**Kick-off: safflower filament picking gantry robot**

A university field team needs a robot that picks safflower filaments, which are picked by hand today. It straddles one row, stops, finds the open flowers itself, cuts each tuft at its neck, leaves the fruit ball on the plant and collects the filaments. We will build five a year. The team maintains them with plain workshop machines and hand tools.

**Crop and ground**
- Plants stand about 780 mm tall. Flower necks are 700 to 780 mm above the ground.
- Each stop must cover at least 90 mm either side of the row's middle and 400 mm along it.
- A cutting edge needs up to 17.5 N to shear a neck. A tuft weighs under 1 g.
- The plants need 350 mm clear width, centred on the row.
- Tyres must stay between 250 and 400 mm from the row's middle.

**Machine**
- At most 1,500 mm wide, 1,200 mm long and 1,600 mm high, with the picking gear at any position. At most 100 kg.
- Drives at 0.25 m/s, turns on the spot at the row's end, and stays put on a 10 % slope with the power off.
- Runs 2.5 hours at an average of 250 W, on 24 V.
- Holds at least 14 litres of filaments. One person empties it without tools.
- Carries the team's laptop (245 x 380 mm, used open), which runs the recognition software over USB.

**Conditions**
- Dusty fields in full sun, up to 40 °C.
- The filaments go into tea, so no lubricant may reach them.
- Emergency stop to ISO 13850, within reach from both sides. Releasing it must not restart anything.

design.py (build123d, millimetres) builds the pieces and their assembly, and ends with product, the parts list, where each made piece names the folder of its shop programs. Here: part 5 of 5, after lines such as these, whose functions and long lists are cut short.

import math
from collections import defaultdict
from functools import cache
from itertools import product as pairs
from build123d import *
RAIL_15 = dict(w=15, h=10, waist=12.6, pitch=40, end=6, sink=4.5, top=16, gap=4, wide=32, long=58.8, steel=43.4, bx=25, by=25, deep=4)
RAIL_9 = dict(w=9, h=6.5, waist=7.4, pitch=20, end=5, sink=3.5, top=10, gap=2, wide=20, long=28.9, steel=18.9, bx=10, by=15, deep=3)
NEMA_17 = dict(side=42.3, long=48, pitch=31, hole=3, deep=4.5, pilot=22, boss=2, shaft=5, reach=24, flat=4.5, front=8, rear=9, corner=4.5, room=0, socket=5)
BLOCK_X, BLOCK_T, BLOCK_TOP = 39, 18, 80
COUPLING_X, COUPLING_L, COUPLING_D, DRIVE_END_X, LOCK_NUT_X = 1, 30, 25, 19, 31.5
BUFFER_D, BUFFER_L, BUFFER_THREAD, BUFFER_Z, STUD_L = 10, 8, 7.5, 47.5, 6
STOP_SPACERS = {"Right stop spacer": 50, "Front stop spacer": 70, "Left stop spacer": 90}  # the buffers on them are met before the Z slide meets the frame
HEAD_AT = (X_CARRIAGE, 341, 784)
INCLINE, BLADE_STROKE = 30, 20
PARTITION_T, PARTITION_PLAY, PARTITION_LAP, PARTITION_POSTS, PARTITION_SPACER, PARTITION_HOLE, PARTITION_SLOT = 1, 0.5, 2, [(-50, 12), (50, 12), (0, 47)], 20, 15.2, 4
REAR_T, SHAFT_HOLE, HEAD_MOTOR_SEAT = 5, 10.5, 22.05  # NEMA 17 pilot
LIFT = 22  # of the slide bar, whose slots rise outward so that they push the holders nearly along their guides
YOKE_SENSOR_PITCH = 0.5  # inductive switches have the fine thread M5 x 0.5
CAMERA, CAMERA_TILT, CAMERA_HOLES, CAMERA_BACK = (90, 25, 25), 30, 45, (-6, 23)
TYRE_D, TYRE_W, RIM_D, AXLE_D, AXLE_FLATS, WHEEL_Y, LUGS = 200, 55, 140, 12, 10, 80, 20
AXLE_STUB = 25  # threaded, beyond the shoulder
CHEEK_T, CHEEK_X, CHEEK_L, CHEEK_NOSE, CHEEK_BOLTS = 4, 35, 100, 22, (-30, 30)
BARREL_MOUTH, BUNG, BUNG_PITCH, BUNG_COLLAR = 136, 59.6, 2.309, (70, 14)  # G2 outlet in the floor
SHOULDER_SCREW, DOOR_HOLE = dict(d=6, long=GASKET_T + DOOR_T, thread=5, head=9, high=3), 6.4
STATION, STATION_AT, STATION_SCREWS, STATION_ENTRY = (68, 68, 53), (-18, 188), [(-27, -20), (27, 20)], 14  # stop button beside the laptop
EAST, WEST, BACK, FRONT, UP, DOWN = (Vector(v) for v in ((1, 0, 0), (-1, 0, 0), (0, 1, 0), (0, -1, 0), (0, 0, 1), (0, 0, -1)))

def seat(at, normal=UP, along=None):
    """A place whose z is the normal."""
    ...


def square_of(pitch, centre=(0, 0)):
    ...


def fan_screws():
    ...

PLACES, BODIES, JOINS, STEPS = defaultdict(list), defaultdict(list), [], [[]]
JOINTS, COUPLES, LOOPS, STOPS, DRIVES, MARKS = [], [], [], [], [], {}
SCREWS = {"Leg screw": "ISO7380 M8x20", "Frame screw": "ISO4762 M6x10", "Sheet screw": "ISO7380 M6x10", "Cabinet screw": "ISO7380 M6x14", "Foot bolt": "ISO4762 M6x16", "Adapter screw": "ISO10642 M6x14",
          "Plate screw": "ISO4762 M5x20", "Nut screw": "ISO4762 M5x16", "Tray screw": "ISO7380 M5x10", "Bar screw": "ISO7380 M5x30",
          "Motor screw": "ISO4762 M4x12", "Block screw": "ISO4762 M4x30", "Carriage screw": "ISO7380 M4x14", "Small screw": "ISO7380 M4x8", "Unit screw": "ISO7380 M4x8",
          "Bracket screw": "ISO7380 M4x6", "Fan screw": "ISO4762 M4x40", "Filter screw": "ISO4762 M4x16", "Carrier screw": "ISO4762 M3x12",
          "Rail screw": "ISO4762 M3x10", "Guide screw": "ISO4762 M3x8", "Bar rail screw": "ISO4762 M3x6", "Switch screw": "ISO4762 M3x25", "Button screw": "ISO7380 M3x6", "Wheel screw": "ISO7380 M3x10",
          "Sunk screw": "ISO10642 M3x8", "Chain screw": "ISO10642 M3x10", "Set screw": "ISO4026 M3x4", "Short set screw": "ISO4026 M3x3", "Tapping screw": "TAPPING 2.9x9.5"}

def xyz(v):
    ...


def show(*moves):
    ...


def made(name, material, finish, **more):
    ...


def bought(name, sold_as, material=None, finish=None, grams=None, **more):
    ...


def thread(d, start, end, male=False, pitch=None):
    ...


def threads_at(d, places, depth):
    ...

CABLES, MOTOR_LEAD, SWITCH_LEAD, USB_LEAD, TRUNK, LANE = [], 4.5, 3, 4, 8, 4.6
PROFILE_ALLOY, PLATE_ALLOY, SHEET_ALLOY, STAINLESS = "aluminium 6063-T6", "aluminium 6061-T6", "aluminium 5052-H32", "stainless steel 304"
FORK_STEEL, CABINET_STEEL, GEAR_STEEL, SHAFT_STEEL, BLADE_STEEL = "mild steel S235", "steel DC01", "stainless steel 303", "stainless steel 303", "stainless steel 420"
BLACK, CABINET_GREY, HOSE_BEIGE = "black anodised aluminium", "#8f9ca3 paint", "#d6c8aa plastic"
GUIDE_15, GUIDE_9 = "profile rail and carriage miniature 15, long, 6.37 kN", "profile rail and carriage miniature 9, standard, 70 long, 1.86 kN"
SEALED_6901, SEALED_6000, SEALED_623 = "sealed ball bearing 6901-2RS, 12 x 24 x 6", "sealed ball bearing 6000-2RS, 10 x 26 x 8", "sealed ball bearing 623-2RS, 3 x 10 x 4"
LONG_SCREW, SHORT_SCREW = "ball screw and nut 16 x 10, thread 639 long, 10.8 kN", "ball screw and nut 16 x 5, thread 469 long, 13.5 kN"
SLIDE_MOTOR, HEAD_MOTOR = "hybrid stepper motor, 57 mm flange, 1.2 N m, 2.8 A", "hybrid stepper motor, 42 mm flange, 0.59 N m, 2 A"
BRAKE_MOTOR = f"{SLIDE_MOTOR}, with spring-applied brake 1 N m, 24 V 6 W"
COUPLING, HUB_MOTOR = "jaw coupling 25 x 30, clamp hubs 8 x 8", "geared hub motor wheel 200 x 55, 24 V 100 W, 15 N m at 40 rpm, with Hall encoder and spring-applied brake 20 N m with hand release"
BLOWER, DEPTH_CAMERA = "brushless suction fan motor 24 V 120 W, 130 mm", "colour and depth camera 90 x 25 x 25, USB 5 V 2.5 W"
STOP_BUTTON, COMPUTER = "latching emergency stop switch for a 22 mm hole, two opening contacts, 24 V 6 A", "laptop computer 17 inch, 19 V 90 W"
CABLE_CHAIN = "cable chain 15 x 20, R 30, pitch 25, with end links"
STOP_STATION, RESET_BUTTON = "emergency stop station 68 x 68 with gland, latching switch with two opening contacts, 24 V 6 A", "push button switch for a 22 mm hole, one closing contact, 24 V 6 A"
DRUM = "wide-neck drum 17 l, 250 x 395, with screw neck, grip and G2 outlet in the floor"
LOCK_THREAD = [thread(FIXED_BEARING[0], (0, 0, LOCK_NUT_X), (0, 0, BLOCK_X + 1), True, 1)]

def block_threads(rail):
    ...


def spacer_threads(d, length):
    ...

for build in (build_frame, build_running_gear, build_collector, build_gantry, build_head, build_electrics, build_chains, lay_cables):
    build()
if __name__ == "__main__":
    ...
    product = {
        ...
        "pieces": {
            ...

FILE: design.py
            **made("Lid gasket", "foam", "black rubber"),
            **made("Battery tray", SHEET_ALLOY, "aluminium"),
            **made("Battery pad", "foam", "black rubber"),
            **made("Battery strap", SHEET_ALLOY, "aluminium"),
            **made("Cabinet", CABINET_STEEL, CABINET_GREY),
            **made("Cabinet front", CABINET_STEEL, CABINET_GREY),
            **made("Cabinet door", SHEET_ALLOY, CABINET_GREY),
            **made("Door gasket", "foam", "black rubber"),
            **made("Mounting plate", SHEET_ALLOY, "aluminium"),
            **made("Control box", "PA12", "#20262e plastic"),
            **made("Box lid", "PA12", "#b9c6d6 plastic"),
            **made("Box handle", "PA12", "#20262e plastic"),
            **made("Motion board", "FR4", "green plastic"),
            **made("Laptop shelf", SHEET_ALLOY, "aluminium"),
            **bought("Gusset", "die-cast corner bracket for profile 30, 35 x 35 x 28", "aluminium A380", "aluminium", 24),
            **bought("Small gusset", "die-cast corner bracket for profile 20, 28 x 28 x 18", "aluminium A380", "dark grey paint", 10),
            **bought("Hammer nut", "hammer nut for profile 30, slot 8, M6, steel", "mild steel", "zinc steel", 3.2, threads=[thread(6, (0, 0, 1.6), (0, 0, -4.2))]),
            **bought("Small hammer nut", "hammer nut for profile 20, slot 6, M4, steel", "mild steel", "zinc steel", 1.3, threads=[thread(4, (0, 0, 1.3), (0, 0, -3.1))]),
            **bought("Long rail", GUIDE_15, "bearing steel", "ground steel", 657),
            **bought("Short rail", GUIDE_15, "bearing steel", "ground steel", 477),
            **bought("Guide block", GUIDE_15, "bearing steel", "ground steel", 92, threads=block_threads(RAIL_15)),
            **bought("Long ball screw", LONG_SCREW, "bearing steel", "bright steel", 950, threads=LOCK_THREAD),
            **bought("Long ball nut", LONG_SCREW, "bearing steel", "grey steel", 241),
            **bought("Short ball screw", SHORT_SCREW, "bearing steel", "bright steel", 710, threads=LOCK_THREAD),
            **bought("Short ball nut", SHORT_SCREW, "bearing steel", "grey steel", 220),
            **bought("Fixed bearing inner ring", SEALED_6901, "bearing steel", "ground steel", 4),
            **bought("Fixed bearing outer ring", SEALED_6901, "bearing steel", "ground steel", 7),
            **bought("Floating bearing inner ring", SEALED_6000, "bearing steel", "ground steel", 6),
            **bought("Floating bearing outer ring", SEALED_6000, "bearing steel", "ground steel", 13),
            **bought("Roller bearing inner ring", "BEARING 686"),
            **bought("Roller bearing outer ring", "BEARING 686"),
            **bought("Lock nut", "bearing lock nut M12 x 1 for a ball screw support", "steel", "blackened steel", 7, threads=[thread(12, (0, 0, 0), (0, 0, BLOCK_X - LOCK_NUT_X), pitch=1)]),
            **bought("Circlip", "shaft circlip DIN 471 10 x 1, groove 9.6 x 1.1", "spring steel", "blackened steel", 0.4, flexible=True),
            **bought("Coupling hub", COUPLING, "aluminium", "aluminium", 15),
            **bought("Coupling spider", COUPLING, "TPU", "red plastic", 3),
            **bought("Slide motor caps", SLIDE_MOTOR, "die-cast aluminium", "aluminium", 106),
            **bought("Slide motor stator", SLIDE_MOTOR, "laminated steel", "black paint", 570),
            **bought("Slide motor shaft", SLIDE_MOTOR, "stainless steel 303", "ground steel", 25),
            **bought("Brake motor caps", BRAKE_MOTOR, "die-cast aluminium", "aluminium", 441),
            **bought("Brake motor stator", BRAKE_MOTOR, "laminated steel", "black paint", 570),
            **bought("Brake motor shaft", BRAKE_MOTOR, "stainless steel 303", "ground steel", 40),
            **bought("Head motor caps", HEAD_MOTOR, "die-cast aluminium", "black paint", 70, threads=threads_at(3, [Pos(*p) for p in square_of(NEMA_17["pitch"])], NEMA_17["deep"])),
            **bought("Head motor stator", HEAD_MOTOR, "laminated steel", "black paint", 310),
            **bought("Head motor shaft", HEAD_MOTOR, "stainless steel 303", "ground steel", 10),
            **bought("Buffer", "rubber buffer 10 x 8 with a stud M4 x 6", "rubber", "black rubber", 2, threads=[thread(4, (0, 0, 0), (0, 0, -STUD_L), True)]),
            **{name: bought(name, f"male-female hexagon standoff M4 x {long} + 6, 7 across flats, steel", "mild steel", "zinc steel", round(long / 3), threads=spacer_threads(4, long))[name] for name, long in STOP_SPACERS.items()},
            **bought("Dowel", "ISO2338 3x12"),
            **bought("Limit switch", "inductive home and limit switch 18 x 18, NPN, 24 V 10 mA", "PBT", "#1480c8 plastic", 20),
            **bought("Blade switch", "inductive home switch M5 x 0.5, range 1.5, NPN, 24 V 10 mA", "stainless steel", "stainless steel", 4, threads=[thread(5, (0, 0, 9), (0, 0, -REAR_T), True, YOKE_SENSOR_PITCH)]),
            **bought("Bar rail", GUIDE_9, "bearing steel", "ground steel", 27),
            **bought("Bar guide block", GUIDE_9, "bearing steel", "ground steel", 16, threads=block_threads(RAIL_9)),
            **bought("Wheel bearing", SEALED_623, "bearing steel", "ground steel", 1.6),
            **bought("Wheel washer", "shim washer 3 x 5 x 0.5, stainless", "stainless steel", "stainless steel", 0.05),
            **bought("Drive pin", "ISO2338 3x24"),
            **bought("Wheel nut", "ISO4032 M3"),
            **bought("Insert", "INSERT M3x6"),
            **bought("Partition spacer", "male-female hexagon standoff M3 x 20 + 6, 5.5 across flats, stainless", "stainless steel", "stainless steel", 4, threads=spacer_threads(3, PARTITION_SPACER)),
            **bought("Camera body", DEPTH_CAMERA, "aluminium", "aluminium", 68, threads=threads_at(3, [seat((k * CAMERA_HOLES / 2, 0, 0), DOWN) for k in (-1, 1)], 4)),
            **bought("Camera window", DEPTH_CAMERA, "glass", "black plastic", 4),
            **bought("Chain link", CABLE_CHAIN, "PA6", "black plastic", 3),
            **bought("Chain fixed end", CABLE_CHAIN, "PA6", "black plastic", 4),
            **bought("Chain moving end", CABLE_CHAIN, "PA6", "black plastic", 4),
            **bought("Small nut", "ISO10511 M3"),
            **bought("Hose cuff", "ribbed cuff of a suction hose 50 mm", "TPU", HOSE_BEIGE, 35),
            **bought("Hose clamp", "worm-drive hose clip 50 to 70", "stainless steel", "stainless steel", 22),
            **bought("Hub stator", HUB_MOTOR, "steel", "zinc steel", 1700, threads=[thread(AXLE_D, (0, 0, k * CHEEK_X), (0, 0, k * (CHEEK_X + AXLE_STUB)), True, 1.75) for k in (-1, 1)]),
            **bought("Hub rotor", HUB_MOTOR, "die-cast aluminium", "#55606a paint", 750),
            **bought("Tyre", HUB_MOTOR, "rubber", "black rubber", 550),
            **bought("Axle washer", "tabbed anti-rotation washer for a hub axle M12 with flats of 10, 28 x 4, hardened", "spring steel", "zinc steel", 18),
            **bought("Axle nut", "ISO7040 M12"),
            **bought("Fan housing", BLOWER, "PA6-GF30", "grey plastic", 480, threads=threads_at(4, [Pos(*p) for p in fan_screws()], 7)),
            **bought("Fan impeller", BLOWER, "aluminium", "aluminium", 70),
            **bought("Barrel", DRUM, "HDPE", "#eeebe2 plastic", 1020, threads=[thread(BUNG, (0, 0, BUNG_COLLAR[1]), (0, 0, 0), pitch=BUNG_PITCH)]),
            **bought("Barrel grip", DRUM, "PP", "black plastic", 14),
            **bought("Screen", "cylinder strainer 62 x 240 with G2 thread, stainless mesh 0.3", "stainless steel", "stainless steel", 160, threads=[thread(BUNG, (0, 0, 0), (0, 0, 2 - BUNG_COLLAR[1]), True, BUNG_PITCH)]),
            **bought("Battery", "battery LiFePO4 24 V 30 Ah, 60 A, with protection board, thermistor, 60 A fuse and isolator switch", "ABS", "black plastic", 6200),
            **bought("Stepper driver", "stepper driver 20 to 50 V, 4.2 A peak, step, direction and enable", "aluminium", "black paint", 230),
            **bought("Wheel driver", "twin brushless motor driver 24 V, 2 x 15 A, Hall inputs, two brake outputs, RS-485", "aluminium", "aluminium", 260),
            **bought("Contactor", "DC contactor 24 V coil with diode, 80 A, with mirror contact", "PA6", "grey plastic", 300),
            **bought("Fuse block", "blade fuse block, 6 ways with feed stud and return bar, 32 V 100 A", "PBT", "black plastic", 130),
            **bought("Branch fuse block", "blade fuse block, 10 ways with feed stud and return bar, 32 V 100 A", "PBT", "black plastic", 190),
            **bought("Safety relay", "safety relay 24 V 2 W for emergency stop, two channels, monitored manual reset, contacts 6 A", "PA6", "yellow plastic", 150),
            **bought("Converter", "DC converter 24 V to 19 V 5 A", "aluminium", "aluminium", 110),
            **bought("Fan relay", "relay 24 V coil, 30 A", "PBT", "black plastic", 40),
            **bought("Terminal strip", "plug-in terminal strip, 3 rows of 16 ways, 32 V 6 A", "PA6", "green plastic", 45),
            **bought("Cabinet fan", "axial fan 80 x 80 x 25, 24 V 2 W, 60 m3/h", "PBT", "black plastic", 80),
            **bought("Vent filter", "louvred grille with filter mat for an 80 mm fan, IP54", "ABS", "grey plastic", 30),
            **bought("Vent nut", "ISO4032 M4"),
            **bought("Gland", "GLAND M16"),
            **bought("Gland nut", "lock nut for a cable gland M16 x 1.5", "PA6", "grey plastic", 1.5, threads=[thread(16, (0, 0, 0), (0, 0, 5), pitch=1.5)]),
            **bought("Door screw", "shoulder screw 6 x 6, M4 x 5, low head", "stainless steel", "stainless steel", 3.3, threads=[thread(4, (0, 0, 0), (0, 0, -SHOULDER_SCREW["thread"]), True)]),
            **bought("Grommet", "rubber grommet for a 12 mm hole, 12 x 8, 3 mm panel", "rubber", "black rubber", 1, flexible=True),
            **bought("Clinch nut", "CLINCH M4"),
            **bought("Stop button", STOP_BUTTON, "PA6", "yellow plastic", 42, threads=[thread(22, (0, 0, -13), (0, 0, 0), True, 1.5)]),
            **bought("Stop button head", STOP_BUTTON, "PA6", "red plastic", 14),
            **bought("Stop button nut", "fixing ring M22 x 1.5 of a panel button", "PA6", "grey plastic", 4, threads=[thread(22, (0, 0, 0), (0, 0, 6), pitch=1.5)]),
            **bought("Reset button", RESET_BUTTON, "PA6", "black plastic", 32, threads=[thread(22, (0, 0, -13), (0, 0, 0), True, 1.5)]),
            **bought("Reset button cap", RESET_BUTTON, "PA6", "blue plastic", 2),
            **bought("Stop station", STOP_STATION, "PC", "yellow plastic", 160, threads=threads_at(4, [seat((x, y, 0), DOWN) for x, y in STATION_SCREWS], 8)),
            **bought("Stop station head", STOP_STATION, "PA6", "red plastic", 14),
            **bought("Laptop base", COMPUTER, "aluminium", "#e8e8ec paint", 1800),
            **bought("Laptop lid", COMPUTER, "aluminium", "#4a4350 paint", 600),
            **{name: {"bought": standard} for name, standard in SCREWS.items()},
        },
        "bodies": dict(BODIES),
        "joins": JOINS,
        # The ranges of x, y and z enclose the boxes of REACH, and the controller keeps the head inside these. From any place in them it homes clear of
        # the frame: Y to the rear, where two switches square the gantry, then X to the right switch, then Z up
        "joints": JOINTS,
        "couples": COUPLES,
        "loops": LOOPS,
        "stops": STOPS,
        "drives": DRIVES,
        "rolls": {"along": xyz(BACK), "wheels": MARKS["wheels"]},
        "tools": [{"on": "Casing-1", "at": xyz(Vector(HEAD_AT) + DOWN * 15), "payload_kg": 1}],  # a tuft weighs a gram; the rest is the hose's drag
        # Supply rails
        #   24 V battery: LiFePO4 30 Ah, isolator and 60 A fuse, two 10 mm2 leads through a floor gland each to the fuse block's studs.
        #   24 V drives, 30 A rated and 46 A peak: from the feed stud by 10 mm2 through the 80 A contactor to the branch fuse block, with
        #     20 A for each wheel driver (2.5 mm2), 7.5 A for the fan and 5 A for each stepper driver (0.75 mm2), and 1 A for the board's sense line.
        #   24 V control, 2 A fuse: to the terminal strip, the seven switches, and the motion board (9 V and 5 V on board, 0.1 A).
        #   24 V safety, 2 A fuse: to the safety relay and the contactor's coil. 24 V, 1 A fuse: the cabinet's fan.
        #   19 V, 5 A: from the converter (7.5 A fuse) over the rear of the frame to the laptop. 5 V: the laptop's USB, for the camera.
        # Stop circuit
        #   The stop buttons on the cabinet and beside the laptop lie in series in both channels of the safety relay, which feeds the contactor's coil.
        #   Releasing a button restarts nothing: the relay closes only at the reset button, and only if the contactor's mirror contact has closed.
        #   The board sees the drives' rail fall, takes ENABLE away and stops its pulses; it moves again only on a new command, and homes first.
        #   Z's brake opens with the contactor, so the board gives ENABLE back as soon as the rail is up, and the motors hold still until that command.
        # Motors
        #   Y left and Y right, 2.8 A: stepper drivers 1 and 2 (4.2 A peak), leads along the front rail to the glands beside the door.
        #   X and Z, 2.8 A: drivers 3 and 4, through the Y chain, and Z through the X chain too.
        #   Z's brake, 0.25 A: two more cores in the motor's lead, with a diode across them, on driver 4's supply terminals; it closes when the contactor drops or the driver's fuse blows.
        #   Rollers and blades, 2 A: drivers 5 and 6, from the motors' sockets by the loop behind the Z slide and both chains. The six draw 7.6 A from the rail.
        #   Four wheels, 4 A rated and 8 A peak each: two twin drivers limited to 8 A a channel, a 7 mm cable and a gland for each wheel. Fan, 5 A: the 30 A relay.
        #   The wheels' brakes, 0.4 A each, are lifted by the wheel drivers' brake outputs, and close at rest and when the contactor drops.
        # Inputs and signals
        #   Switches (at the rear of each Y slide, at the front of the right one, at both ends of X, at the top of Z, on the blade bar): terminal strip,
        #     first trunk, plug J1 of the board. The front Y switch shares the right rear one's input, and the two on X share one: the way of travel tells them apart.
        #   They are references, and trip within 45 of an end of the stroke; rubber buffers lie just beyond the ends, and are met before the Z slide meets the frame.
        #   Step and direction of all five stepper axes, ENABLE and the fan relay's coil: plug J2, second trunk, terminal strip, a grey lead to each driver.
        #     The drivers' inputs take 5 V; their enable inputs hang from the board's 5 V at pin 13, and only the relay's coil from the 24 V at pin 16.
        #   Wheels: RS-485 from J1 to both drivers, with signed speed and brake commands one way and the Hall counts the other.
        #   Camera: USB through both chains to the laptop. Laptop: USB along the front rail to the board.
        "cables": CABLES,
        "order": STEPS[0],
        "show": show((1, {"roll": 250, "z": 80}),
                     (1.2, {"x": 150, "y": -150}),
                     (0.9, {"z": -60, "left roller": 720, "fan": 1440}),
                     (0.5, {"cut": LIFT, "left roller": 1440, "fan": 2880}),
                     (0.9, {"cut": 0, "z": 120, "left roller": 2520, "fan": 4320}),
                     (1.4, {"x": -50, "y": 50}),
                     (0.9, {"z": -40, "left roller": 3240, "fan": 5760}),
                     (0.5, {"cut": LIFT, "left roller": 3960, "fan": 7200}),
                     (0.6, {"cut": 0, "z": 0, "x": 0, "y": 0})),
        "spec": {"grams": 75000, "volts": 24, "watts": 250, "run_hours": 2.5, "use": "outdoor",
                 "work": [{"drive": "cut", "by": "motor", "out": "left blade", "travel": BLADE_STROKE, "newtons": 35, "rated": 69}]},
    }
